We build medium-voltage switchgear and need an indoor epoxy-cast current transformer, one for each phase, to feed a meter and a protection relay.
The busbar is broken at the transformer, so the unit must also carry the two bar ends.

1. Volume: 6,000 a year. Factory cost aim: 180 euros each.
2. System: 12 kV, 50 Hz, to IEC 61869. Withstand 42 kV for one minute, more than the standard's 28 kV, and 75 kV impulse.
3. Ratio 200/5/5 A. Metering output: 10 VA, class 0.2, security factor no more than 10. Protection output: 20 VA, class 10P10.
4. Fault: 18 kA for one second, 45 kA peak. Phases stand 210 mm apart, and each unit carries one metre of bar.
5. Bars are 50 mm wide and come in level, from opposite ends. Each has two M12 bolts 32 mm apart along the bar. The two bolt groups are centred 150 mm apart. Bolts reach 17 to 20 mm into the unit and are tightened to 40 N·m.
6. Frame: flat, earthed, with four M10 or M12 bolts on 266 x 130 mm, the long side along the bars.
7. Secondary wiring has M6 ring lugs, tightened to 5 N·m. The earth lead has an M8 lug. Both must be reachable with the unit bolted down.
8. Envelope: 330 mm along the bars, 175 mm wide, 245 mm high.
9. Mass: no more than 25 kg, so that one fitter can lift it.
10. Air clearance from live metal to earth and to the next phase: at least 120 mm. Creepage: at least 200 mm.
11. Heat given off at rated current: no more than 30 W.
12. Indoors, -5 to +40 °C, some dust and damp.

The maker is a general instrument-transformer works with machining, presswork, winding, resin casting and assembly. It buys from platers, forges, foundries, moulders, extruders, die cutters and fastener stockists.

---

**How many ampere-turns**

The outputs set the size of the iron, so I start there. At ten times rated current the protection secondary gives 50 A. A 20 VA burden is 0.8 Ω, and with the winding's own resistance the core must induce about 50 V.

A straight bar through the cores is the simplest primary, but it gives only 200 ampere-turns and 40 secondary turns. At 1.35 T the protection core then needs 50 / (4.44 x 50 x 40 x 1.35) = 42 cm². Four primary turns give 800 ampere-turns and 160 secondary turns, and the area falls to 10.5 cm². The bar would add about 11 kg of core metal in the two cores and save less than 3 kg of copper, which takes the unit past 25 kg. I wind four turns.

One core can't serve both outputs, because the meter's core should saturate early and the relay's should not. Both are 125 mm outside and 85 mm inside.

- **Protection core:** 55 mm wide, grain-oriented steel. That is 11 cm² gross and about 10.5 cm² of steel.
- **Metering core:** 25 mm wide, nanocrystalline ribbon, about 4 cm² net. It works near 0.2 T. At a permeability of 50,000 it takes about 1 ampere-turn of the 800, or 0.13%. Steel at about 15,000 would take 0.4% and miss class 0.2. At 1.2 T the ribbon gives 17 V, which its burden reaches at about six times rated current.

The ribbon costs more than steel, so the cost aim keeps it out of the protection core.

Cut cores would let me close the iron round a finished primary. But two joints of 0.02 mm at 0.2 T take over 6 ampere-turns, or 0.8%. The rings stay uncut, and the primary is threaded through them.

**Threading heavy copper through closed rings**

At the usual 180 A/mm² for one second, 18 kA needs 100 mm². I use 15 soft copper tapes of 16 x 0.5 mm, 120 mm² in all: 1.7 A/mm² rated and 150 A/mm² in the fault. A solid section this thick would stretch about 16% round a 20 mm bend. The loose tapes stretch 0.25 / 20.25 = 1.2% and can be threaded by hand.

The turns lie as two discs of two, so both ends come out on the outside and rise to the busbar pads. The loop is 238 mm long, so it must lie along the bars, since across them it would break the 175 mm width. One ring above the other would need 278 mm of height against 245. The rings therefore share one axis, side by side, 4 mm apart.

Each core floats on 1 mm of foam in a glass-filled PBT case. The case takes the pull of the 1.8 mm secondary wire, and the foam keeps resin shrinkage off the core. Primary and secondaries are taped, each with a semiconducting outer skin, so the field lies in solid resin and not in the tape. The least resin between skins is 12.5 mm, above the rings: 42 / 12.5 = 3.4 kV/mm on average.

The pads have two M12 threads each, 21 mm deep, in bosses. At 40 N·m a bolt pulls about 17 kN, which puts 30 MPa of shear on 17 mm of thread. Hot-pressed plain copper yields near 40, so a shorter bolt or a heavy hand could strip it, and a bar left loose that way can run hot and arc. I therefore make the pads of hardened copper-chromium-zirconium, which yields near 140 in shear but costs more. Milling one from solid needs an 88 x 50 x 43 mm block of 1.7 kg for a piece of about 0.5 kg. At 12,000 a year I have them hot-pressed, with 3° of draft, hardened by quenching and ageing, then machined, tapped and silver-plated. A 5 mm tongue carries the brazed lap 28 to 43 mm below the contact face, to spare the plating and threads from the heat. The alloy conducts about a fifth worse than plain copper, so the tongue's 135 A/mm² in the fault heats it as 150 would heat plain copper, still inside the usual limit.

**Holding it all while the resin goes in**

The pads hang the primary from the mould. The rings need their own support, so a stamped steel cradle stands on four brass inserts and carries them on pressboard packers. The rings are tied down with semiconducting glass tape, because a steel band round a ring's section would be a shorted turn. Copper straps from both cores and a bonding wire round the inserts bring cores and screens to earth.

6,000 a year is about 25 a working day. Vacuum casting ties up each mould for hours, so I choose pressure gelation in a steel mould. It parts on the long middle plane, so the overhanging ends and sloping shoulders come free. Loose plates above, below and at the terminals hold the threaded pieces.

**Standing on the frame**

The frame holes lie 133 mm from the middle. Resin feet out there would put brittle material under bolts. Instead, the body stands on a foot 210 mm long and its ends overhang to 270 mm. A 5 mm steel plate, 296 x 155 mm, reaches the frame holes. At bolt level the nearest resin is 28 mm from a hole's centre, which leaves room for a spanner.

The length limit leaves 32 mm beyond the holes, so the earth bolt stands on the plate and not on a tab outside it. It sits in a weld nut, with its axis 2 mm beyond the overhang. The four M6 terminals are in brass inserts 25 mm apart, under the other end.

In a fault the bar pulls 2e-7 x 45,000² / 0.21 = 1,930 N per metre, about 1,000 N at each pad. The pads stand 214 mm above the plate, so the moment is 2,000 x 0.214 = 428 N·m. Taken only between the screw rows, 60 mm apart, that is 3.6 kN a screw, or about 61 MPa in an M10. I estimate 200 MPa in the plate round the screws, still to be tested, and choose S355 for margin. The plate is pierced and blanked in a progressive die, which also serves the cost.

Bought parts are the screws, washers, earth bolt and weld nut.

**Order of work**

1. Bond strap and cushions to each core, close its case, then wind and wrap it.
2. Thread the primary and tape its legs, sliding the rings aside to reach the lower one.
3. Braze on the pads and tape the ends once cold.
4. Press the inserts into the cradle, fit the bonding wire, seat the rings, solder the straps and tie the rings down.
5. Solder the secondary leads to their inserts and check ratio and polarity.
6. Dry, cast and post-cure.
7. Fit rating plate, base plate, terminal screws and earth bolt, then test.

**Check against the brief**

- **Volume and cost:** not costed. Before release the unit must be priced against the 180 euros, and the number of moulds worked out for 25 a day. The pressed pads, the die-made plate and the small ribbon core serve the aim.
- **Withstand voltages:** to be tested, as are partial discharge and temperature rise to IEC 61869.
- **Ratio and classes:** 800 / 160 = 5 A. Protection flux is about 1.35 T and the security factor about 6, both calculated. Accuracy is to be tested.
- **Fault:** 150 A/mm² is inside the usual limit. Heating and force are to be tested.
- **Busbars:** bolt pattern met, pads level and 50 mm wide. By calculation the hardened threads carry 40 N·m at 30 MPa of shear against about 140; the torque is to be tested. The braze is still a weak spot: before release it must be shown to bond to the alloy without flux and not to soften the threads, because overheated ones fall back toward plain copper's 40 MPa and can strip.
- **Frame, secondary and earth lugs:** sizes met, with four 13 mm holes on 266 x 130 mm, M6 terminals and an M8 earth bolt, all within reach at the ends. That the M6 inserts take 5 N·m without turning in the resin isn't shown yet and needs a torque test.
- **Envelope:** met, 296 x 155 x 219 mm against 330 x 175 x 245.
- **Mass:** met, 21.6 kg of the 25 allowed.
- **Air clearance:** met. Height alone gives 190 mm from pad to terminal, and neighbouring pads are 160 mm apart; 120 is asked.
- **Creepage:** met, about 225 mm at the terminal end, where 200 is needed.
- **Heat:** met by calculation, about 16 W in the primary and 9 W in the secondaries, so 25 W under a limit of 30.
- **Indoor climate:** sealed in resin, to be tested.

One risk stands out, and one trade-off remains. The braze must be quick and well cooled, or it will harm the silver, the threads and the nearest tape, so I want it proved on a first sample. And nothing inside can be repaired, so a failed unit is replaced whole.

design.py (build123d, millimetres) builds the pieces and their assembly, and ends with product, the parts list, where each made piece names the folder of its shop programs. Its other words: bodies: what moves as one, the first standing still; joins: how the copies of a body hold; order: each copy with the way it comes from, and how far; stands: false if it is held, hung or bolted down; mounted: what a wall, door or bench holds; part_of: the larger machine; in_place: wound, tied or threaded where it sits; yearly: how many are made in a year; spec: the ratings, loads, sizes and flows of such a product; harnesses: wires and cables with their ends, holds and runs, cut to length.

FILE: design.py
"""Indoor epoxy-cast current transformer, 12 kV, 200/5/5 A, with a metering and a protection core."""
from functools import cache
from math import copysign, cos, radians, sin, sqrt, tan

from build123d import *

PLATE_L, PLATE_W, PLATE_T, PLATE_R, PLATE_EDGE = 296, 155, 5, 10, 0.4
MOUNT_X, MOUNT_Y, HOLE_D = 266, 130, 13
FIX_X, FIX_Y, SINK_D = 140, 60, 20.3  # countersunk screws into the body
EARTH_X, EARTH_M = -137, 8  # earth bolt for a lug M8, low and beyond the overhang so that a socket goes on
NUT_FLATS, NUT_H, NUT_HOLE, NUT_PILOT_D, NUT_PILOT_H = 14, 6.5, 10.5, 10.4, 1  # its weld nut, DIN 929

# Body; heights are from the floor
BODY_L, BODY_W, FOOT_L, END_W, EDGE_R = 270, 155, 210, 90, 2
FOOT_Z, NOSE_Z, SHOULDER_Z, TOP_Z = 50, 69, 158, 212
PLINTH_L, PLINTH_W, PLINTH_H, PLINTH_R, PLINTH_BLEND = 245, 60, 5, 3, 1
PANEL_W, PANEL_H, PANEL_T, PANEL_R = 120, 38, 0.5, 3
LABEL_W, LABEL_H, LABEL_T, LABEL_R, LABEL_Z = 70, 50, 0.25, 3, 165  # rating plate, high on the open far end

# Primary pads, each for two ISO M12 busbar bolts at 40 Nm; depths are from the contact face
PAD_L, PAD_W, PAD_R, PAD_X, PAD_PROUD, PAD_M, PAD_PITCH = 80, 50, 3, 75, 2, 12, 32
PAD_T, PAD_LAND, PAD_BEVEL, PAD_TAP, PAD_DRILL = 7, 5, 2.5, 21, 24
BOSS_L, BOSS_DOWN, BOSS_TOE = 22, 28, 4  # a boss under each thread; the toe keys it into the resin
TONGUE_T, TONGUE_DOWN, TONGUE_END, LAP = 5, 16, 43, 15
FORGE_STOCK, FORGE_DRAFT, FORGE_R, FORGE_CORNER, FORGE_EDGE = 1, 3, 3, 2.4, 1.5
PAD_Z = TOP_Z + PLINTH_H + PAD_PROUD

# Secondary terminals 1S1, 1S2, 2S1, 2S2, each for a lug M6
TERM_PITCH, TERM_Z, TERM_M, TERM_D, TERM_PROUD = 25, 21, 6, 12, 0.3
TERM_L, TERM_TAP, TERM_DRILL, TERM_GROOVE = 21, 11, 14, 16
TERM_X = FOOT_L / 2 + PANEL_T + TERM_PROUD
TERM_YS = [(i - 1.5) * TERM_PITCH for i in range(4)]

# Base inserts
INSERT_M, INSERT_D, INSERT_L, INSERT_TAP, INSERT_DRILL = 10, 18, 28, 18, 22.5
COLLAR_D, COLLAR_H, INSERT_GROOVE, MOUTH_D = 24, 5, 9, 12
SPIGOT_D, SPIGOT_H = 20, 3  # the cradle's seat; its hole passes clear over the shank's knurl
GROOVE_W, GROOVE_DEEP, CHAMFER = 3, 1.5, 0.5  # both kinds of insert: takes the wire and keys the resin
BOND_D, SOLDER_T = 1.6, 0.02  # bonding wire
BOND_R = INSERT_D / 2 - GROOVE_DEEP + BOND_D / 2
TAP_DRILL = {6: 5, 8: 6.8, 10: 8.5, 12: 10.2}
PITCH = {6: 1, 8: 1.25, 10: 1.5, 12: 1.75}
DRILL_POINT = 140

# Cores and secondaries: 4 x 200 A = 160 x 5 A; 10.5 cm2 of iron gives the 50 V of class 10P10 at 1.35 T
KV, HZ, AMPS, SECONDARY_AMPS, PRIMARY_TURNS = 12, 50, 200, 5, 4
SECONDARY_TURNS = PRIMARY_TURNS * AMPS // SECONDARY_AMPS
CORE_OD, CORE_ID, PROTECT_W, METER_W = 125, 85, 55, 25
CUSHION_T, CASE_T, CASE_DRAFT, WRAP_T = 1, 1.5, 0.5, 1.5
WIRE_D, COIL_T, COIL_HEAP = 1.8, 3, 1  # the turns heap to two layers toward the bore
AXIS_Z, RING_GAP = 84, 4
CASED = CUSHION_T + CASE_T
WOUND, WRAPPED = CASED + COIL_T, CASED + COIL_T + WRAP_T
COVER = WRAPPED + COIL_HEAP
RING_R, WINDOW_R = CORE_OD / 2 + WRAPPED, CORE_ID / 2 - COVER
CORE_R, CORE_BUILD = (CORE_OD + CORE_ID) / 4, (CORE_OD - CORE_ID) / 2
PROTECT_X, METER_X = -(METER_W + RING_GAP) / 2 - COVER, (PROTECT_W + RING_GAP) / 2 + COVER
GAP_ANGLE, GAP_W, GAP_L = 57, 1.8, 10  # between a secondary's first turn and its last; angles are from straight down
EXIT_SPREAD, EXIT_ASIDE, EXIT_CLEAR, EXIT_RUN = 3, 9, 6, 15  # where its leads leave it
SLEEVE_D, SLEEVE_BEND = 3.5, 7

# Earth strap: from the core, round the ring under its semiconducting skin, to the bonding wire
STRAP_W, STRAP_T, STRAP_BEND, STRAP_UNDER, STRAP_PAST = 8, 0.25, 1, 0.4, 2
STRAP_FOOT, STRAP_LEAVES, CUSHION_GAP = 8, 70, 12  # degrees

# Cradle that carries the rings in the mould, and their ties
CRADLE_T, CRADLE_BEND, CRADLE_R, SEAT_ANGLE, SEAT_OVER = 2, 2, 1, 40, 8
EAR_L, EAR_W, SPINE_W, VENT_L, VENT_W, KNURL_FIT = 30, 92, 42, 110, 22, 0.1
TIE_W, TIE_T, PACKER_T = 10, 1, 2
CRADLE_Z = PLATE_T + COLLAR_H
SEAT, SEAT_R = radians(SEAT_ANGLE), RING_R + PACKER_T
SEAT_RUN = (AXIS_Z - SEAT_R * cos(SEAT) - CRADLE_Z - CRADLE_T) / sin(SEAT)
SEAT_Y = SEAT_R * sin(SEAT) - SEAT_RUN * cos(SEAT)
ARMS = [(PROTECT_X, PROTECT_W), (METER_X, METER_W)]

# Primary: a pliant pack of soft copper tapes in glass tape. Its middle lies over the rings, and each end is threaded twice through them:
# two discs of two turns side by side, so that both ends come out on the outside, as tails that rise to the pads
TAPES, TAPE_W, TAPE_T, GLASS_T, LOOP_WRAP_T, JOINT_WRAP_T = 15, 16, 0.5, 0.5, 2, 1.5
LOOP_L, LOOP_TOP, LOOP_H, LOOP_R = 206, 144, 76, 20  # inside; the ends slope away from the tails to let the brazing tongs in
LEG_WRAP_L = 140  # so much of both legs is taped before the pads are brazed on
TURN_W, TURN_T = TAPE_W + GLASS_T, TAPES * TAPE_T + GLASS_T
BUILD = PRIMARY_TURNS // 2 * TURN_T
LOOP_Z = AXIS_Z + BUILD / 2 + LOOP_R  # where the tails leave the loop
TAIL_X, TAIL_TOP = LOOP_L / 2 + BUILD, PAD_Z - TONGUE_END + LAP
TONGUE_X = TAIL_X - 2 * GLASS_T  # the lap is bare and pressed tight

WASHER_T, SPRING_M6_T, SPRING_M8_T = 1.6, 1.6, 2  # spring washers as pressed flat; free, they stand twice as high
TERM_SCREW_L, BASE_SCREW_L, BASE_HEAD_D, EARTH_BOLT_L = 12, 20, 20, 16
UP, DOWN = (Align.CENTER, Align.CENTER, Align.MIN), (Align.CENTER, Align.CENTER, Align.MAX)

# Places. A ring's own z is its axis, and its own x points straight down.
PROTECT_AT = Plane((PROTECT_X, 0, AXIS_Z), (0, 0, -1), (1, 0, 0)).location
METER_AT = Plane((METER_X, 0, AXIS_Z), (0, 0, -1), (-1, 0, 0)).location
RINGS = [(PROTECT_AT, PROTECT_W), (METER_AT, METER_W)]
TIES_AT = [Rot(Z=side * SEAT_ANGLE) * Rot(X=90) for side in (-1, 1)]
PACKERS_AT = [at * Pos(X=RING_R) * Rot(Y=90) for at in TIES_AT]
GAP_AT = Rot(Z=GAP_ANGLE)
CASES_AT = [GAP_AT * Rot(X=turn) for turn in (0, 180)]
OUTER_AT = Rot(Z=GAP_ANGLE + (CUSHION_GAP - STRAP_FOOT) / 2)
ENDS = [Rot(Z=180), Rot(Z=0)]  # P1, P2
PADS_AT = [end * Pos(PAD_X, 0, PAD_Z) for end in ENDS]
TAILS_AT = [end * Pos(TAIL_X - TURN_T / 2, TURN_W / 2, TAIL_TOP) for end in ENDS]
TERMS_AT = [Pos(TERM_X, y, TERM_Z) * Rot(Y=90) for y in TERM_YS]
INSERTS_AT = [at * Pos(Z=PLATE_T) * Rot(X=180) for at in GridLocations(FIX_X, FIX_Y, 2, 2)]
CRADLE_AT, BOND_AT = Pos(Z=CRADLE_Z), Pos(Z=PLATE_T + INSERT_GROOVE + GROOVE_W / 2)
EARTH_AT = Pos(EARTH_X, 0, PLATE_T + NUT_H)
LABEL_PLANE = Plane((-BODY_L / 2, 0, LABEL_Z), (0, -1, 0), (-1, 0, 0))


def tapped_hole(m, tap, drill):
    """A blind thread that goes down from z = 0, with its drilled end."""
    r = TAP_DRILL[m] / 2
    tip = drill + r / tan(radians(DRILL_POINT / 2))
    with BuildPart() as hole:
        with BuildSketch(Plane.XZ):
            Polygon((0, 0), (0, -tip), (r, -drill), (r, -tap), (m / 2, -tap), (m / 2, 0), align=None)
        revolve(axis=Axis.Z)
    return hole.part


def tube(outside, inside, width):
    with BuildPart() as ring:
        Cylinder(outside / 2, width)
        Hole(inside / 2)
    return ring.part


def half_cased(width, layer):
    """Half a core with a layer on it, drafted from the middle plane."""
    depth = width / 2 + layer
    with BuildPart() as half:
        with BuildSketch(Plane.XZ) as section:
            with Locations((CORE_R, depth / 2)):
                Trapezoid(CORE_BUILD + 2 * layer + width * tan(radians(CASE_DRAFT)), depth, 90 - CASE_DRAFT)
            fillet(section.vertices().group_by(Axis.Y)[-1], layer)
        revolve(axis=Axis.Z)
    return half.part


def over_coil(width, layer):
    """The solid ring that a wound core fills, to so far over the core's rim."""
    with BuildPart() as ring:
        with BuildSketch(Plane.XZ), Locations((CORE_R - COIL_HEAP / 2, 0)):
            RectangleRounded(CORE_BUILD + 2 * layer + COIL_HEAP, width + 2 * (layer + COIL_HEAP), layer)
        revolve(axis=Axis.Z)
    return ring.part


def make_core(width):
    return tube(CORE_OD, CORE_ID, width)


# The cushions are closed-cell foam that bears the 140 C cure; the core floats on them in its case
def make_face_cushion():
    return tube(CORE_OD, CORE_ID, CUSHION_T)


def make_outer_cushion(width):  # its ends leave room for the earth strap's foot
    with BuildPart() as cushion:
        with BuildSketch(Plane.XZ), Locations(((CORE_OD + CUSHION_T) / 2, 0)):
            Rectangle(CUSHION_T, width)
        revolve(axis=Axis.Z, revolution_arc=360 - CUSHION_GAP)
    return cushion.part


def make_inner_cushion(width):
    return tube(CORE_ID, CORE_ID - 2 * CUSHION_T, width)


def make_case(width):  # two, rim to rim, keep the wire's pull and the resin's shrinkage off the core
    with BuildPart() as case:
        add(half_cased(width, CASED))
        add(half_cased(width, CUSHION_T), mode=Mode.SUBTRACT)
        with BuildSketch(Plane.YZ.offset(CORE_R)):  # notch for the earth strap
            SlotOverall(GAP_L, GAP_W, rotation=90)
        extrude(amount=CORE_BUILD, mode=Mode.SUBTRACT)
    return case.part


def strap_way():
    """The middle line of an earth strap. It stays open and lies along the core, so it is no turn."""
    on_core, on_ring = (CORE_OD + STRAP_T) / 2, RING_R - STRAP_UNDER - STRAP_T / 2
    on_wire = AXIS_Z - BOND_AT.position.Z - (BOND_D + STRAP_T) / 2
    with BuildLine() as way:
        foot = CenterArc((0, 0), on_core, GAP_ANGLE - STRAP_FOOT, STRAP_FOOT)
        hoop = CenterArc((0, 0), on_ring, GAP_ANGLE, 360 - STRAP_LEAVES - GAP_ANGLE)
        Line(foot @ 1, hoop @ 0)
        drop = PolarLine(hoop @ 1, (on_wire - (hoop @ 1).X) / sin(radians(STRAP_LEAVES)), 90 - STRAP_LEAVES)
        Line(drop @ 1, (on_wire, STRAP_PAST - FIX_Y / 2 - BOND_R))
        fillet([way.vertices().sort_by_distance(corner)[0] for corner in (foot @ 1, hoop @ 0, drop @ 1)], STRAP_BEND)
    return way.wire()


def make_earth_strap():
    way = strap_way()
    with BuildPart() as strap:
        with BuildSketch(Plane(way @ 0, (0, 0, 1), way % 0)):
            Rectangle(STRAP_W, STRAP_T)
        sweep(path=way)
    return strap.part


def make_secondary_winding(width):
    with BuildPart() as coil:
        add(over_coil(width, WOUND))
        add(CASES_AT * half_cased(width, CASED), mode=Mode.SUBTRACT)
        with Locations(GAP_AT * Pos(X=CORE_OD / 2)):  # the first turn and the last part at the rim, and let the earth strap out
            Box(2 * COVER, GAP_W, GAP_L, mode=Mode.SUBTRACT)
    return coil.part


def lead_way(terminal):
    """The corners of a secondary lead, from its winding to the axis of its insert."""
    y, angle = TERM_YS[terminal], radians(GAP_ANGLE + (EXIT_SPREAD if terminal in (1, 2) else -EXIT_SPREAD))
    centre = Vector((PROTECT_X if y > 0 else METER_X) + EXIT_ASIDE, 0, AXIS_Z)
    outward = Vector(0, copysign(sin(angle), y), -cos(angle))
    clear = centre + outward * (RING_R + EXIT_CLEAR) + (EXIT_RUN, 0, 0)
    x = TERM_X - TERM_GROOVE - GROOVE_W / 2
    return [centre + outward * (RING_R - WRAP_T), clear, Vector(x, clear.Y, clear.Z), Vector(x, y, clear.Z), Vector(x, y, TERM_Z)]


def lead_rooms():
    with BuildPart() as rooms:
        for terminal in range(len(TERM_YS)):
            start, *onward = lead_way(terminal)
            with BuildLine() as way:
                FilletPolyline(start + (start - onward[0]).normalized() * COIL_T, *onward, radius=SLEEVE_BEND)
            with BuildSketch(Plane(way.line @ 0, z_dir=way.line % 0)):
                Circle(SLEEVE_D / 2)
            sweep(path=way.line)
    return rooms.solids()


def make_secondary_wrap(width, place):  # crepe paper; it sleeves the earth strap between the turns, and its semiconducting skin binds it
    with BuildPart() as wrap:
        add(over_coil(width, WRAPPED))
        add([make_secondary_winding(width), *CASES_AT * half_cased(width, CASED)], mode=Mode.SUBTRACT)
        add(make_earth_strap(), mode=Mode.SUBTRACT)
        add([place.inverse() * room for room in lead_rooms()], mode=Mode.SUBTRACT)
    return wrap.part


def tie_room(width, layer):
    """What a tie encloses: a ring's section and an arm of the cradle."""
    inner, outer = sqrt(WINDOW_R**2 - (TIE_W / 2)**2), SEAT_R + CRADLE_T
    with BuildPart() as room:
        with BuildSketch(), Locations(((inner + outer) / 2, 0)):
            RectangleRounded(outer - inner + 2 * layer, width + 2 * (COVER + layer), WRAPPED + layer)
        extrude(amount=TIE_W / 2, both=True)
    return room.part


def make_tie(width):  # semiconducting glass tape
    with BuildPart() as tie:
        add(tie_room(width, TIE_T))
        add(tie_room(width, 0), mode=Mode.SUBTRACT)
    return tie.part


def make_packer(width):  # keeps the steel off the winding and lets resin between them
    with BuildPart() as packer:
        Box(TIE_W, width, PACKER_T, align=UP)
    return packer.part


def make_cradle():
    arm = SEAT_RUN + SEAT_OVER
    tip_y, tip_z = SEAT_Y + arm * cos(SEAT), CRADLE_T + arm * sin(SEAT)
    with BuildPart() as cradle:
        with BuildSketch():
            Rectangle(FIX_X, SPINE_W)
            with GridLocations(FIX_X, 0, 2, 1):
                Rectangle(EAR_L, EAR_W)
        extrude(amount=CRADLE_T)
        for x, width in ARMS:
            with BuildSketch(Plane.YZ.offset(x)):
                with BuildLine():
                    FilletPolyline((-tip_y, tip_z), (-SEAT_Y, CRADLE_T), (SEAT_Y, CRADLE_T), (tip_y, tip_z), radius=CRADLE_BEND)
                    offset(amount=CRADLE_T, side=Side.RIGHT)
                make_face()
            extrude(amount=width / 2, both=True)
        corners = [edge for edge in cradle.edges().filter_by(GeomType.LINE) if abs(edge.length - CRADLE_T) < 0.001]
        fillet(corners, CRADLE_R)
        with BuildSketch():
            SlotOverall(VENT_L, VENT_W)  # lets the resin through
            with GridLocations(FIX_X, FIX_Y, 2, 2):
                Circle((SPIGOT_D - KNURL_FIT) / 2)
        extrude(amount=CRADLE_T, mode=Mode.SUBTRACT)
    return cradle.part


@cache
def pad_forging():  # parts on the long middle plane; the thin tongue keeps the braze's heat from the plated face and threads
    near, far, lap = (PAD_PITCH - BOSS_L) / 2, (PAD_PITCH + BOSS_L) / 2, TONGUE_X - PAD_X
    wide, under = PAD_W / 2 + FORGE_STOCK, TONGUE_DOWN + TONGUE_T
    stock = FORGE_STOCK + wide * tan(radians(FORGE_DRAFT))
    with BuildPart() as forging:
        with BuildSketch(Plane.XZ) as side:  # the inner boss, and the outer one with the tongue
            Polygon((-far, 0), (-far - BOSS_TOE, -BOSS_DOWN), (-near, -BOSS_DOWN), (-near, 0), align=None)
            Polygon((near, 0), (near, -BOSS_DOWN), (far, -BOSS_DOWN), (far, -under), (lap, -under), (lap, -TONGUE_END),
                    (lap + TONGUE_T, -TONGUE_END), (lap + TONGUE_T, -TONGUE_DOWN), (far, -TONGUE_DOWN), (far, 0), align=None)
            fillet(side.vertices(), FORGE_CORNER)
        extrude(amount=TURN_W, taper=FORGE_DRAFT)
        fillet(forging.edges().group_by(Axis.Y)[0], FORGE_EDGE)
        with BuildSketch(Plane.XZ), Locations((0, (stock - PAD_T) / 2)):  # the flange
            RectangleRounded(PAD_L + 2 * stock, PAD_T + stock, FORGE_R)
        extrude(amount=wide, taper=FORGE_DRAFT)
        fillet(forging.edges(Select.NEW), FORGE_R)
        fillet(forging.edges().group_by(Axis.Y)[0], FORGE_EDGE)
        mirror(about=Plane.XZ)
    return forging.part


def make_primary_pad():
    hole = tapped_hole(PAD_M, PAD_TAP, PAD_DRILL)
    with BuildPart() as pad:
        with BuildSketch():
            RectangleRounded(PAD_L, PAD_W, PAD_R)
        extrude(amount=-PAD_LAND)
        extrude(pad.faces().sort_by(Axis.Z)[0], PAD_BEVEL, taper=45)  # no sharp edge lies in the resin
        with Locations((0, 0, -PAD_LAND - PAD_BEVEL)):  # the rest stays as forged
            Box(2 * PAD_L, PAD_W, TONGUE_END, align=DOWN)
        add(pad_forging(), mode=Mode.INTERSECT)
        with GridLocations(PAD_PITCH, 0, 2, 1):
            add(hole, mode=Mode.SUBTRACT)
    return pad.part


def primary_loop(layer):
    """The room that the four turns fill, with a layer on them."""
    low, high, rise = LOOP_L / 2 - LOOP_R, LOOP_TOP / 2 - LOOP_R, LOOP_H - 2 * LOOP_R
    with BuildPart() as loop:
        for radius, mode in ((LOOP_R + BUILD + layer, Mode.ADD), (LOOP_R - layer, Mode.SUBTRACT)):
            with BuildSketch(Plane.XZ), Locations((0, LOOP_Z)):
                Polygon((-low, 0), (low, 0), (high, rise), (-high, rise), align=None)
                offset(amount=radius)
            extrude(amount=TURN_W + layer, both=True, mode=mode)
        if layer:
            fillet(loop.edges().filter_by(Plane.XZ), layer)
    return loop.part


def make_primary_winding():  # hidden; drawn as an even loop, without the crossover from disc to disc
    with BuildPart() as coil:
        add(primary_loop(0))
        with Locations(*TAILS_AT):
            Box(TURN_T, TURN_W, TAIL_TOP - LOOP_Z, align=DOWN)
        add(PADS_AT * pad_forging(), mode=Mode.SUBTRACT)
    return coil.part


def make_leg_wrap(side):  # glass tape with a semiconducting skin at line potential
    with BuildPart() as wrap:
        add(primary_loop(LOOP_WRAP_T))
        add(primary_loop(0), mode=Mode.SUBTRACT)
        with Locations((0, 0, LOOP_Z)):
            Box(LEG_WRAP_L, BODY_W, LOOP_H + BUILD, align=side, mode=Mode.INTERSECT)
    return wrap.part


def wrapped_joint():
    more, start = 2 * JOINT_WRAP_T, LOOP_Z + LOOP_R / 2
    inner, outer = TAIL_X - TURN_T, TONGUE_X + TONGUE_T
    with BuildPart() as joint:
        with Locations(((inner + outer) / 2, 0, TAIL_TOP - LAP / 2)):  # round lap and tongue
            Box(outer - inner + more, 2 * TURN_W + more, LAP + more)
        with Locations(TAILS_AT[1]):  # and down the tail
            Box(TURN_T + more, TURN_W + more, TAIL_TOP - start, align=DOWN)
        fillet(joint.edges().filter_by(Axis.Z) + joint.edges().group_by(Axis.Z)[-1], JOINT_WRAP_T)
    return joint.part


def make_end_wrap():  # hidden; its skin lies on the bare lap and overlaps the legs' wraps, drawn butted
    with BuildPart() as wrap:
        add(primary_loop(LOOP_WRAP_T))
        split(bisect_by=Plane.YZ.offset(LEG_WRAP_L / 2))
        add(wrapped_joint())
        for inside in (make_primary_winding(), PADS_AT[1] * pad_forging()):
            add(inside, mode=Mode.SUBTRACT)
    return wrap.part


def make_terminal_insert():
    with BuildPart() as insert:
        Cylinder(TERM_D / 2, TERM_L, align=DOWN)
        chamfer(insert.edges().sort_by(Axis.Z)[0], CHAMFER)
        with Locations((0, 0, -TERM_GROOVE - GROOVE_W / 2)):
            add(tube(TERM_D, TERM_D - 2 * GROOVE_DEEP, GROOVE_W), mode=Mode.SUBTRACT)
        add(tapped_hole(TERM_M, TERM_TAP, TERM_DRILL), mode=Mode.SUBTRACT)
    return insert.part


def make_base_insert():
    with BuildPart() as insert:
        Cylinder(INSERT_D / 2, INSERT_L, align=DOWN)
        chamfer(insert.edges().sort_by(Axis.Z)[0], CHAMFER)
        Cylinder(SPIGOT_D / 2, COLLAR_H + SPIGOT_H, align=DOWN)
        chamfer(insert.edges(Select.LAST).filter_by(GeomType.CIRCLE).group_by(SortBy.RADIUS)[-1].sort_by(Axis.Z)[0], CHAMFER)
        Cylinder(COLLAR_D / 2, COLLAR_H, align=DOWN)
        with Locations((0, 0, -INSERT_GROOVE - GROOVE_W / 2)):
            add(tube(INSERT_D, INSERT_D - 2 * GROOVE_DEEP, GROOVE_W), mode=Mode.SUBTRACT)
        add(tapped_hole(INSERT_M, INSERT_TAP, INSERT_DRILL), mode=Mode.SUBTRACT)
        Cone(0, MOUTH_D / 2, MOUTH_D / 2, align=DOWN, mode=Mode.SUBTRACT)  # clears the neck of the screw's head
    return insert.part


def make_bonding_wire(d=BOND_D):  # joins both earth straps to the four base inserts
    x, y = FIX_X / 2 + BOND_R, FIX_Y / 2 + BOND_R
    end = FIX_Y / 2 - BOND_R
    with BuildPart() as wire:
        with BuildLine():
            FilletPolyline((x, end), (x, y), (-x, y), (-x, -y), (x, -y), (x, -end), radius=BOND_R)
        with BuildSketch(Plane((x, end, 0), z_dir=(0, 1, 0))):
            Circle(d / 2)
        sweep()
    return wire.part


def make_body():  # P1, P2, 1S1 to 2S2 and the earth sign are laser-marked beside their terminals; lettering is left off
    half, foot, wide, end = BODY_L / 2, FOOT_L / 2, BODY_W / 2, END_W / 2
    rooms = [  # for all that is cast in
        *[at * room for at, w in RINGS for room in (over_coil(w, WRAPPED), make_earth_strap(), *TIES_AT * tie_room(w, TIE_T))],
        primary_loop(LOOP_WRAP_T), *ENDS * wrapped_joint(), *PADS_AT * make_primary_pad(),
        CRADLE_AT * make_cradle(), BOND_AT * make_bonding_wire(BOND_D + 2 * SOLDER_T), *lead_rooms(),
        *TERMS_AT * make_terminal_insert(), *INSERTS_AT * make_base_insert()]
    with BuildPart() as body:
        with BuildSketch(Plane.XY.offset(PLATE_T)):  # plan with bevelled corners
            Polygon((0, -wide), (foot, -wide), (half, -end), (half, end), (foot, wide), (0, wide), align=None)
            mirror(about=Plane.YZ)
        extrude(amount=TOP_Z - PLATE_T)
        with BuildSketch(Plane.YZ):  # sloped shoulders
            Polygon((wide, SHOULDER_Z), (wide, TOP_Z), (end, TOP_Z), align=None)
            mirror(about=Plane.YZ)
        extrude(amount=half, both=True, mode=Mode.SUBTRACT)
        with BuildSketch(Plane.XZ):  # the ends overhang the foot
            Polygon((foot, 0), (half, 0), (half, NOSE_Z), (foot, FOOT_Z), align=None)
            mirror(about=Plane.YZ)
        extrude(amount=wide, both=True, mode=Mode.SUBTRACT)
        fillet(body.edges() - body.edges().group_by(Axis.Z)[0], EDGE_R)
        with BuildSketch(Plane.XY.offset(TOP_Z)):  # plinth
            RectangleRounded(PLINTH_L, PLINTH_W, PLINTH_R)
        extrude(amount=PLINTH_H)
        fillet(body.edges(Select.LAST).filter_by(Plane.XY), PLINTH_BLEND)
        with BuildSketch(Plane.YZ.offset(foot)) as panel, Locations((0, PLATE_T + PANEL_H / 2)):  # terminal panel
            Rectangle(PANEL_W, PANEL_H)
            fillet(panel.vertices().group_by(Axis.Y)[-1], PANEL_R)
        extrude(amount=PANEL_T)
        add(rooms, mode=Mode.SUBTRACT)
    return body.solids().sort_by(SortBy.VOLUME)[-1]  # the mould's screws keep resin out of the threads


def make_base_plate():
    with BuildPart() as plate:
        with BuildSketch():
            RectangleRounded(PLATE_L, PLATE_W, PLATE_R)
        extrude(amount=PLATE_T)
        fillet(plate.edges().group_by(Axis.Z)[-1], PLATE_EDGE)  # the blank's rolled edge
        with GridLocations(MOUNT_X, MOUNT_Y, 2, 2):
            Hole(HOLE_D / 2)
        with Locations(Rot(X=180)), GridLocations(FIX_X, FIX_Y, 2, 2):
            CounterSinkHole(HOLE_D / 2, SINK_D / 2, counter_sink_angle=90)
        with Locations(EARTH_AT):  # takes the weld nut's pilot
            Hole(NUT_HOLE / 2)
    return plate.part


def make_earth_nut():
    with BuildPart() as nut:
        with BuildSketch():
            RegularPolygon(NUT_FLATS / 2, 6, major_radius=False, rotation=30)
        extrude(amount=-NUT_H)
        Cylinder(NUT_PILOT_D / 2, NUT_H + NUT_PILOT_H, align=DOWN)
        Hole(EARTH_M / 2)
    return nut.part


def make_rating_plate():  # self-adhesive film, so that no metal floats in the field
    with BuildPart() as label:
        with BuildSketch():
            RectangleRounded(LABEL_W, LABEL_H, LABEL_R)
        extrude(amount=LABEL_T)
    return label.part


def make_washer(bore, outside, thick, slit=0):
    with BuildPart() as washer:
        Cylinder(outside / 2, thick, align=UP)
        Hole(bore / 2)
        if slit:
            Box(outside, slit, thick, align=(Align.MIN, Align.CENTER, Align.MIN), mode=Mode.SUBTRACT)
    return washer.part


def cross_recess(m):
    with BuildPart() as recess:
        for plane in (Plane.XZ, Plane.YZ):
            with BuildSketch(plane):
                Polygon((-m / 2, 0), (-m / 6, -m / 2), (m / 6, -m / 2), (m / 2, 0), align=None)
            extrude(amount=m / 10, both=True)
    return recess.part


def make_terminal_screw(head_d=10, head_h=3.9):
    with BuildPart() as screw:
        Cylinder(head_d / 2, head_h, align=UP)
        fillet(screw.edges().sort_by(Axis.Z)[-1], 1)
        Cylinder(TERM_M / 2, TERM_SCREW_L, align=DOWN)
        add(Pos(Z=head_h) * cross_recess(TERM_M), mode=Mode.SUBTRACT)
    return screw.part


def make_base_screw(rim_d=18.3):
    with BuildPart() as screw:
        Cone(INSERT_M / 2, BASE_HEAD_D / 2, (BASE_HEAD_D - INSERT_M) / 2, align=DOWN)
        Cylinder(rim_d / 2, BASE_SCREW_L, align=DOWN, mode=Mode.INTERSECT)
        Cylinder(INSERT_M / 2, BASE_SCREW_L, align=DOWN)
        add(cross_recess(INSERT_M), mode=Mode.SUBTRACT)
    return screw.part


def make_earth_bolt(flats=13, head_h=5.3):
    with BuildPart() as bolt:
        with BuildSketch():
            RegularPolygon(flats / 2, 6, major_radius=False)
        extrude(amount=head_h)
        Cylinder(EARTH_M / 2, EARTH_BOLT_L, align=DOWN)
    return bolt.part


if __name__ == "__main__":
    face_cushion, earth_washer = make_face_cushion(), make_washer(8.4, 16, WASHER_T)
    assembly = Compound(children=[
        make_body(),  # Body-1
        make_base_plate(),  # Base plate-1
        EARTH_AT * make_earth_nut(),  # Earth nut-1
        *[at * make_primary_pad() for at in PADS_AT],  # Primary pad
        make_primary_winding(),  # Primary winding-1
        make_leg_wrap(DOWN),  # Primary wrap-1
        make_leg_wrap(UP),  # Primary top wrap-1
        *ENDS * make_end_wrap(),  # Primary end wrap
        PROTECT_AT * make_core(PROTECT_W),  # Protection core-1
        PROTECT_AT * OUTER_AT * make_outer_cushion(PROTECT_W),  # Protection outer cushion-1
        PROTECT_AT * make_inner_cushion(PROTECT_W),  # Protection inner cushion-1
        *[PROTECT_AT * Pos(Z=side * (PROTECT_W + CUSHION_T) / 2) * face_cushion for side in (-1, 1)],  # Face cushion
        *[PROTECT_AT * at * make_case(PROTECT_W) for at in reversed(CASES_AT)],  # Protection case
        PROTECT_AT * make_secondary_winding(PROTECT_W),  # Protection winding-1
        PROTECT_AT * make_secondary_wrap(PROTECT_W, PROTECT_AT),  # Protection wrap-1
        *[PROTECT_AT * at * make_tie(PROTECT_W) for at in TIES_AT],  # Protection tie
        *[PROTECT_AT * at * make_packer(PROTECT_W) for at in PACKERS_AT],  # Protection packer
        METER_AT * make_core(METER_W),  # Metering core-1
        METER_AT * OUTER_AT * make_outer_cushion(METER_W),  # Metering outer cushion-1
        METER_AT * make_inner_cushion(METER_W),  # Metering inner cushion-1
        *[METER_AT * Pos(Z=side * (METER_W + CUSHION_T) / 2) * face_cushion for side in (1, -1)],  # Face cushion
        *[METER_AT * at * make_case(METER_W) for at in CASES_AT],  # Metering case
        METER_AT * make_secondary_winding(METER_W),  # Metering winding-1
        METER_AT * make_secondary_wrap(METER_W, METER_AT),  # Metering wrap-1
        *[METER_AT * at * make_tie(METER_W) for at in TIES_AT],  # Metering tie
        *[METER_AT * at * make_packer(METER_W) for at in PACKERS_AT],  # Metering packer
        *[at * make_earth_strap() for at, _ in RINGS],  # Earth strap
        CRADLE_AT * make_cradle(),  # Cradle-1
        *[at * make_base_insert() for at in INSERTS_AT],  # Base insert
        BOND_AT * make_bonding_wire(),  # Bonding wire-1
        *[at * Pos(Z=PLATE_T - (SINK_D - BASE_HEAD_D) / 2) * make_base_screw() for at in INSERTS_AT],  # Base screw
        *[at * make_terminal_insert() for at in TERMS_AT],  # Terminal insert
        *[at * make_washer(6.4, 12, WASHER_T) for at in TERMS_AT],  # Terminal washer
        *[at * Pos(Z=WASHER_T) * make_washer(6.1, 9.9, SPRING_M6_T, 1) for at in TERMS_AT],  # Terminal spring washer
        *[at * Pos(Z=WASHER_T + SPRING_M6_T) * make_terminal_screw() for at in TERMS_AT],  # Terminal screw
        *[EARTH_AT * Pos(Z=z) * earth_washer for z in (0, WASHER_T)],  # Earth washer
        EARTH_AT * Pos(Z=2 * WASHER_T) * make_washer(8.1, 14.8, SPRING_M8_T, 1),  # Earth spring washer-1
        EARTH_AT * Pos(Z=2 * WASHER_T + SPRING_M8_T) * make_earth_bolt(),  # Earth bolt-1
        LABEL_PLANE.location * make_rating_plate(),  # Rating plate-1
    ])


def copies(name, count=4):
    return [f"{name}-{i + 1}" for i in range(count)]


def made(name, material, finish, **more):
    return {name: {"folder": name.lower().replace(" ", "_"), "material": material, "finish": finish, **more}}


def thread(m, top, bottom, x=0, male=False):
    return {"male": male, "d": m, "pitch": PITCH[m], "from": [x, 0, top], "to": [x, 0, bottom]}


def ring_steps(ring):
    return {"group": ring, "steps": [
        {"put": [f"{ring} core-1"]},
        {"put": [STRAPS[ring]], "in_place": "wound"},  # its foot; the rest hangs free until the wrap's last layer
        {"put": [f"{ring} inner cushion-1", f"{ring} outer cushion-1"], "in_place": "wound"},
        *[{"put": [copy], "from": [side, 0, 0], "travel": 40} for pair in (FACES[ring], copies(f"{ring} case")) for copy, side in zip(pair, (-1, 1))],
        {"put": [f"{ring} winding-1"], "in_place": "wound"},
        {"put": [f"{ring} wrap-1"], "in_place": "wound"}]}


def secondary_leads(ring, number, lengths):
    """A secondary's own ends in glass braid, dressed along the rings and soldered into the grooves of two inserts."""
    harness = {"name": f"{ring} leads", "after": "Terminal insert-4", "ends": {}, "runs": [], "wires": []}
    for end, length in enumerate(lengths, 1):
        net, terminal = f"{number}S{end}", 2 * (number - 1) + end
        start, *corners, groove = lead_way(terminal - 1)
        harness["ends"] |= {f"coil{net}": {"on": f"{ring} winding-1", "by": "lead", "at": start, "out": (corners[0] - start).normalized()},
                            f"term{net}": {"on": f"Terminal insert-{terminal}", "by": "solder", "out": [0, 0, 1],
                                           "at": groove + (0, 0, TERM_D / 2 - GROOVE_DEEP)}}
        harness["runs"].append({"via": [f"coil{net}", length, *corners, f"term{net}"], "cover": "white braid", "dressed": True})
        harness["wires"].append([net, f"coil{net}.1", f"term{net}.1", "2.5 mm2 enamelled brown", SECONDARY_AMPS])
    return harness


FACES = {"Protection": copies("Face cushion")[:2], "Metering": copies("Face cushion")[2:]}
STRAPS = dict(zip(FACES, copies("Earth strap")))
LEG_WRAPS, END_WRAPS = ["Primary wrap-1", "Primary top wrap-1"], copies("Primary end wrap", 2)
TIES, PACKERS = ([copy for ring in FACES for copy in copies(f"{ring} {name}", 2)] for name in ("tie", "packer"))

product = {
    "name": "Indoor epoxy-cast current transformer 12 kV 200/5/5 A",
    "yearly": 6000,
    "pieces": {
        **made("Body", "cast epoxy", "#533a2f plastic"),
        **made("Base plate", "structural steel S355", "#c6bd8c zinc plating"),  # 200 MPa at the screws in a fault
        **made("Primary pad", "copper CuCr1Zr", "silver", threads=[thread(PAD_M, 0, -PAD_TAP, s * PAD_PITCH / 2) for s in (-1, 1)]),  # hardened, for the threads
        **made("Primary winding", "copper winding", "copper"),
        **made("Primary wrap", "insulation winding", "dark grey fabric"),
        **made("Primary top wrap", "insulation winding", "dark grey fabric"),
        **made("Primary end wrap", "insulation winding", "dark grey fabric"),
        **made("Protection core", "grain-oriented electrical steel", "steel"),
        **made("Metering core", "nanocrystalline iron ribbon", "steel"),
        **{name: piece for ring in FACES for name, piece in {
            **made(f"{ring} outer cushion", "foam", "white foam"),
            **made(f"{ring} inner cushion", "foam", "white foam"),
            **made(f"{ring} case", "PBT-GF30", "black plastic"),
            **made(f"{ring} winding", "copper winding", "copper"),
            **made(f"{ring} wrap", "insulation winding", "black paper"),
            **made(f"{ring} packer", "pressboard", "brown card"),
            **made(f"{ring} tie", "insulation winding", "dark grey fabric")}.items()},
        **made("Face cushion", "foam", "white foam"),
        **made("Cradle", "galvanised steel DX51D", "zinc steel"),
        **made("Base insert", "brass C360", "brass", threads=[thread(INSERT_M, 0, -INSERT_TAP)]),
        **made("Terminal insert", "brass C360", "tin", threads=[thread(TERM_M, 0, -TERM_TAP)]),
        **made("Bonding wire", "copper ETP", "copper"),
        **made("Earth strap", "copper ETP", "copper", flexible=True),
        **made("Rating plate", "polyester film", "light grey plastic"),
        "Base screw": {"bought": "countersunk screw ISO 7046 M10x20", "material": "steel", "finish": "zinc steel", "grams": 14,
                       "threads": [thread(INSERT_M, (INSERT_M - BASE_HEAD_D) / 2, -BASE_SCREW_L, male=True)]},
        "Terminal screw": {"bought": "cheese head screw ISO 7048 M6x12", "material": "steel", "finish": "nickel", "grams": 4,
                           "threads": [thread(TERM_M, 0, -TERM_SCREW_L, male=True)]},
        "Terminal washer": {"bought": "ISO7089 M6"},
        "Terminal spring washer": {"bought": "spring washer DIN 7980 M6", "material": "spring steel", "finish": "nickel", "grams": 0.6},
        "Earth nut": {"bought": "weld nut DIN 929 M8", "material": "steel", "finish": "steel", "grams": 5,
                      "threads": [thread(EARTH_M, 0, -NUT_H - NUT_PILOT_H)]},
        "Earth bolt": {"bought": "ISO4017 M8x16"},
        "Earth washer": {"bought": "ISO7089 M8"},
        "Earth spring washer": {"bought": "spring washer DIN 127 M8", "material": "spring steel", "finish": "zinc steel", "grams": 1.6},
    },
    "bodies": {"transformer": []},
    "joins": [
        *[[f"{ring} core-1", cushion, "glue"] for ring, faces in FACES.items()
          for cushion in (f"{ring} inner cushion-1", f"{ring} outer cushion-1", *faces)],
        *[[face, case, "glue"] for ring, faces in FACES.items()
          for face, case in zip(faces, copies(f"{ring} case"))],  # adhesive on both sides, so that the core can't turn and tear its strap
        *[[*copies(f"{ring} case", 2), "glue"] for ring in FACES],  # epoxy seals the rims and the notch
        *[[f"{ring} winding-1", case, "glue"] for ring in FACES for case in copies(f"{ring} case", 2)],
        *[[strap, f"{ring} core-1", "glue"] for ring, strap in STRAPS.items()],  # conductive epoxy on the bared outer lap
        *[[f"{ring} wrap-1", f"{ring} winding-1", "glue"] for ring in FACES],  # all wraps are taped tight, only the end stuck down
        *[[wrap, "Primary winding-1", "glue"] for wrap in LEG_WRAPS + END_WRAPS],
        *[[packer, "Cradle-1", "glue"] for packer in PACKERS],
        *[[tie, held, "tie"] for ring in FACES for tie in copies(f"{ring} tie", 2) for held in (f"{ring} wrap-1", "Cradle-1")],
        *[[insert, "Cradle-1", "press"] for insert in copies("Base insert")],  # against the collar; the knurl, drawn plain, bites 0.3 more
        *[["Bonding wire-1", earthed, "solder"] for earthed in (*copies("Base insert"), *STRAPS.values())],
        # Resistance-brazed between carbon tongs in 15 s, with copper-silver-phosphorus foil and no flux.
        # The pad is bolted by its face to a water-cooled spacing jig, and a chill clamp grips the tail below the lap.
        *[["Primary winding-1", pad, "solder"] for pad in copies("Primary pad", 2)],
        *[["Body-1", inside, "overmould"] for inside in (
            *copies("Primary pad", 2), *copies("Terminal insert"), *copies("Base insert"),
            *LEG_WRAPS, *END_WRAPS, "Protection wrap-1", "Metering wrap-1",
            "Cradle-1", "Bonding wire-1", *STRAPS.values(), *TIES, *PACKERS)],
        ["Earth nut-1", "Base plate-1", "weld"],  # projection-welded, then plated with the plate
        ["Rating plate-1", "Body-1", "glue"],
    ],
    "harnesses": [secondary_leads("Metering", 1, (74, 110)), secondary_leads("Protection", 2, (170, 134))],
    "order": [
        *[ring_steps(ring) for ring in FACES],
        {"put": ["@Protection"]},
        {"put": ["@Metering"], "from": [1, 0, 0], "travel": 60},
        {"put": ["Primary winding-1"], "in_place": "wound"},  # threaded by hand on a fixture
        {"put": LEG_WRAPS, "in_place": "wound"},  # the rings still slide 35 each way, which bares the whole lower leg in turn
        {"put": copies("Primary pad", 2), "from": [0, 0, 1], "travel": 60},  # the jig, then the mould, carries the primary by its pads
        {"put": END_WRAPS, "in_place": "wound"},  # once the brazes are cold
        {"group": "cradle", "steps": [
            {"put": ["Cradle-1"]},
            {"put": copies("Base insert"), "from": [0, 0, -1], "travel": 40},
            {"put": ["Bonding wire-1"], "in_place": "opened"},  # bent beforehand, and sprung into the grooves
            {"put": PACKERS, "from": [0, 0, 1], "travel": 30}]},
        {"put": ["@cradle"], "from": [0, 0, -1], "travel": 60},  # the straps' ends are then bent in, and soldered from below
        {"put": TIES, "in_place": "tied"},
        {"put": copies("Terminal insert"), "from": [1, 0, 0], "travel": 50},  # screwed to the mould's terminal plate
        {"put": ["Body-1"], "in_place": "poured"},
        {"put": ["Rating plate-1"], "from": [-1, 0, 0], "travel": 30},
        {"group": "base", "steps": [{"put": ["Base plate-1"]}, {"put": ["Earth nut-1"], "from": [0, 0, 1], "travel": 20}]},
        {"put": ["@base"], "from": [0, 0, -1], "travel": 30},
        {"put": copies("Base screw"), "from": [0, 0, -1], "travel": 30},
        *[{"put": copies(name), "from": [1, 0, 0], "travel": 60} for name in ("Terminal washer", "Terminal spring washer", "Terminal screw")],
        *[{"put": [copy], "from": [-1, 0, 0], "travel": 40} for copy in (*copies("Earth washer", 2), "Earth spring washer-1")],
        {"put": ["Earth bolt-1"], "path": [[0, 0, EARTH_BOLT_L + 2], [-40, 0, 0]]},
    ],
    "stands": False,
    "mounted": ["Base plate-1"],
    "part_of": "medium-voltage switchgear",
    "spec": {"volts": KV * 1000, "amps": AMPS, "hz": HZ, "ka": 18, "bil_kv": 75, "watts_lost": 25, "cooling": "AN", "ip": 0,
             "size": [PLATE_L, PLATE_W, PAD_Z], "grams": 21600, "celsius": [-5, 40],
             "loads": [{"on": pad, "newtons": 1000, "way": [0, 1, 0]} for pad in copies("Primary pad", 2)],  # a metre of busbar at 45 kA peak, phases 210 apart
             "mates": [["Base plate-1", f"holes {MOUNT_X}"], ["Primary pad-1", "M12"], ["Primary pad-2", "M12"], ["Earth bolt-1", "stud M8"],
                       *[[screw, "stud M6"] for screw in copies("Terminal screw")]]},
}
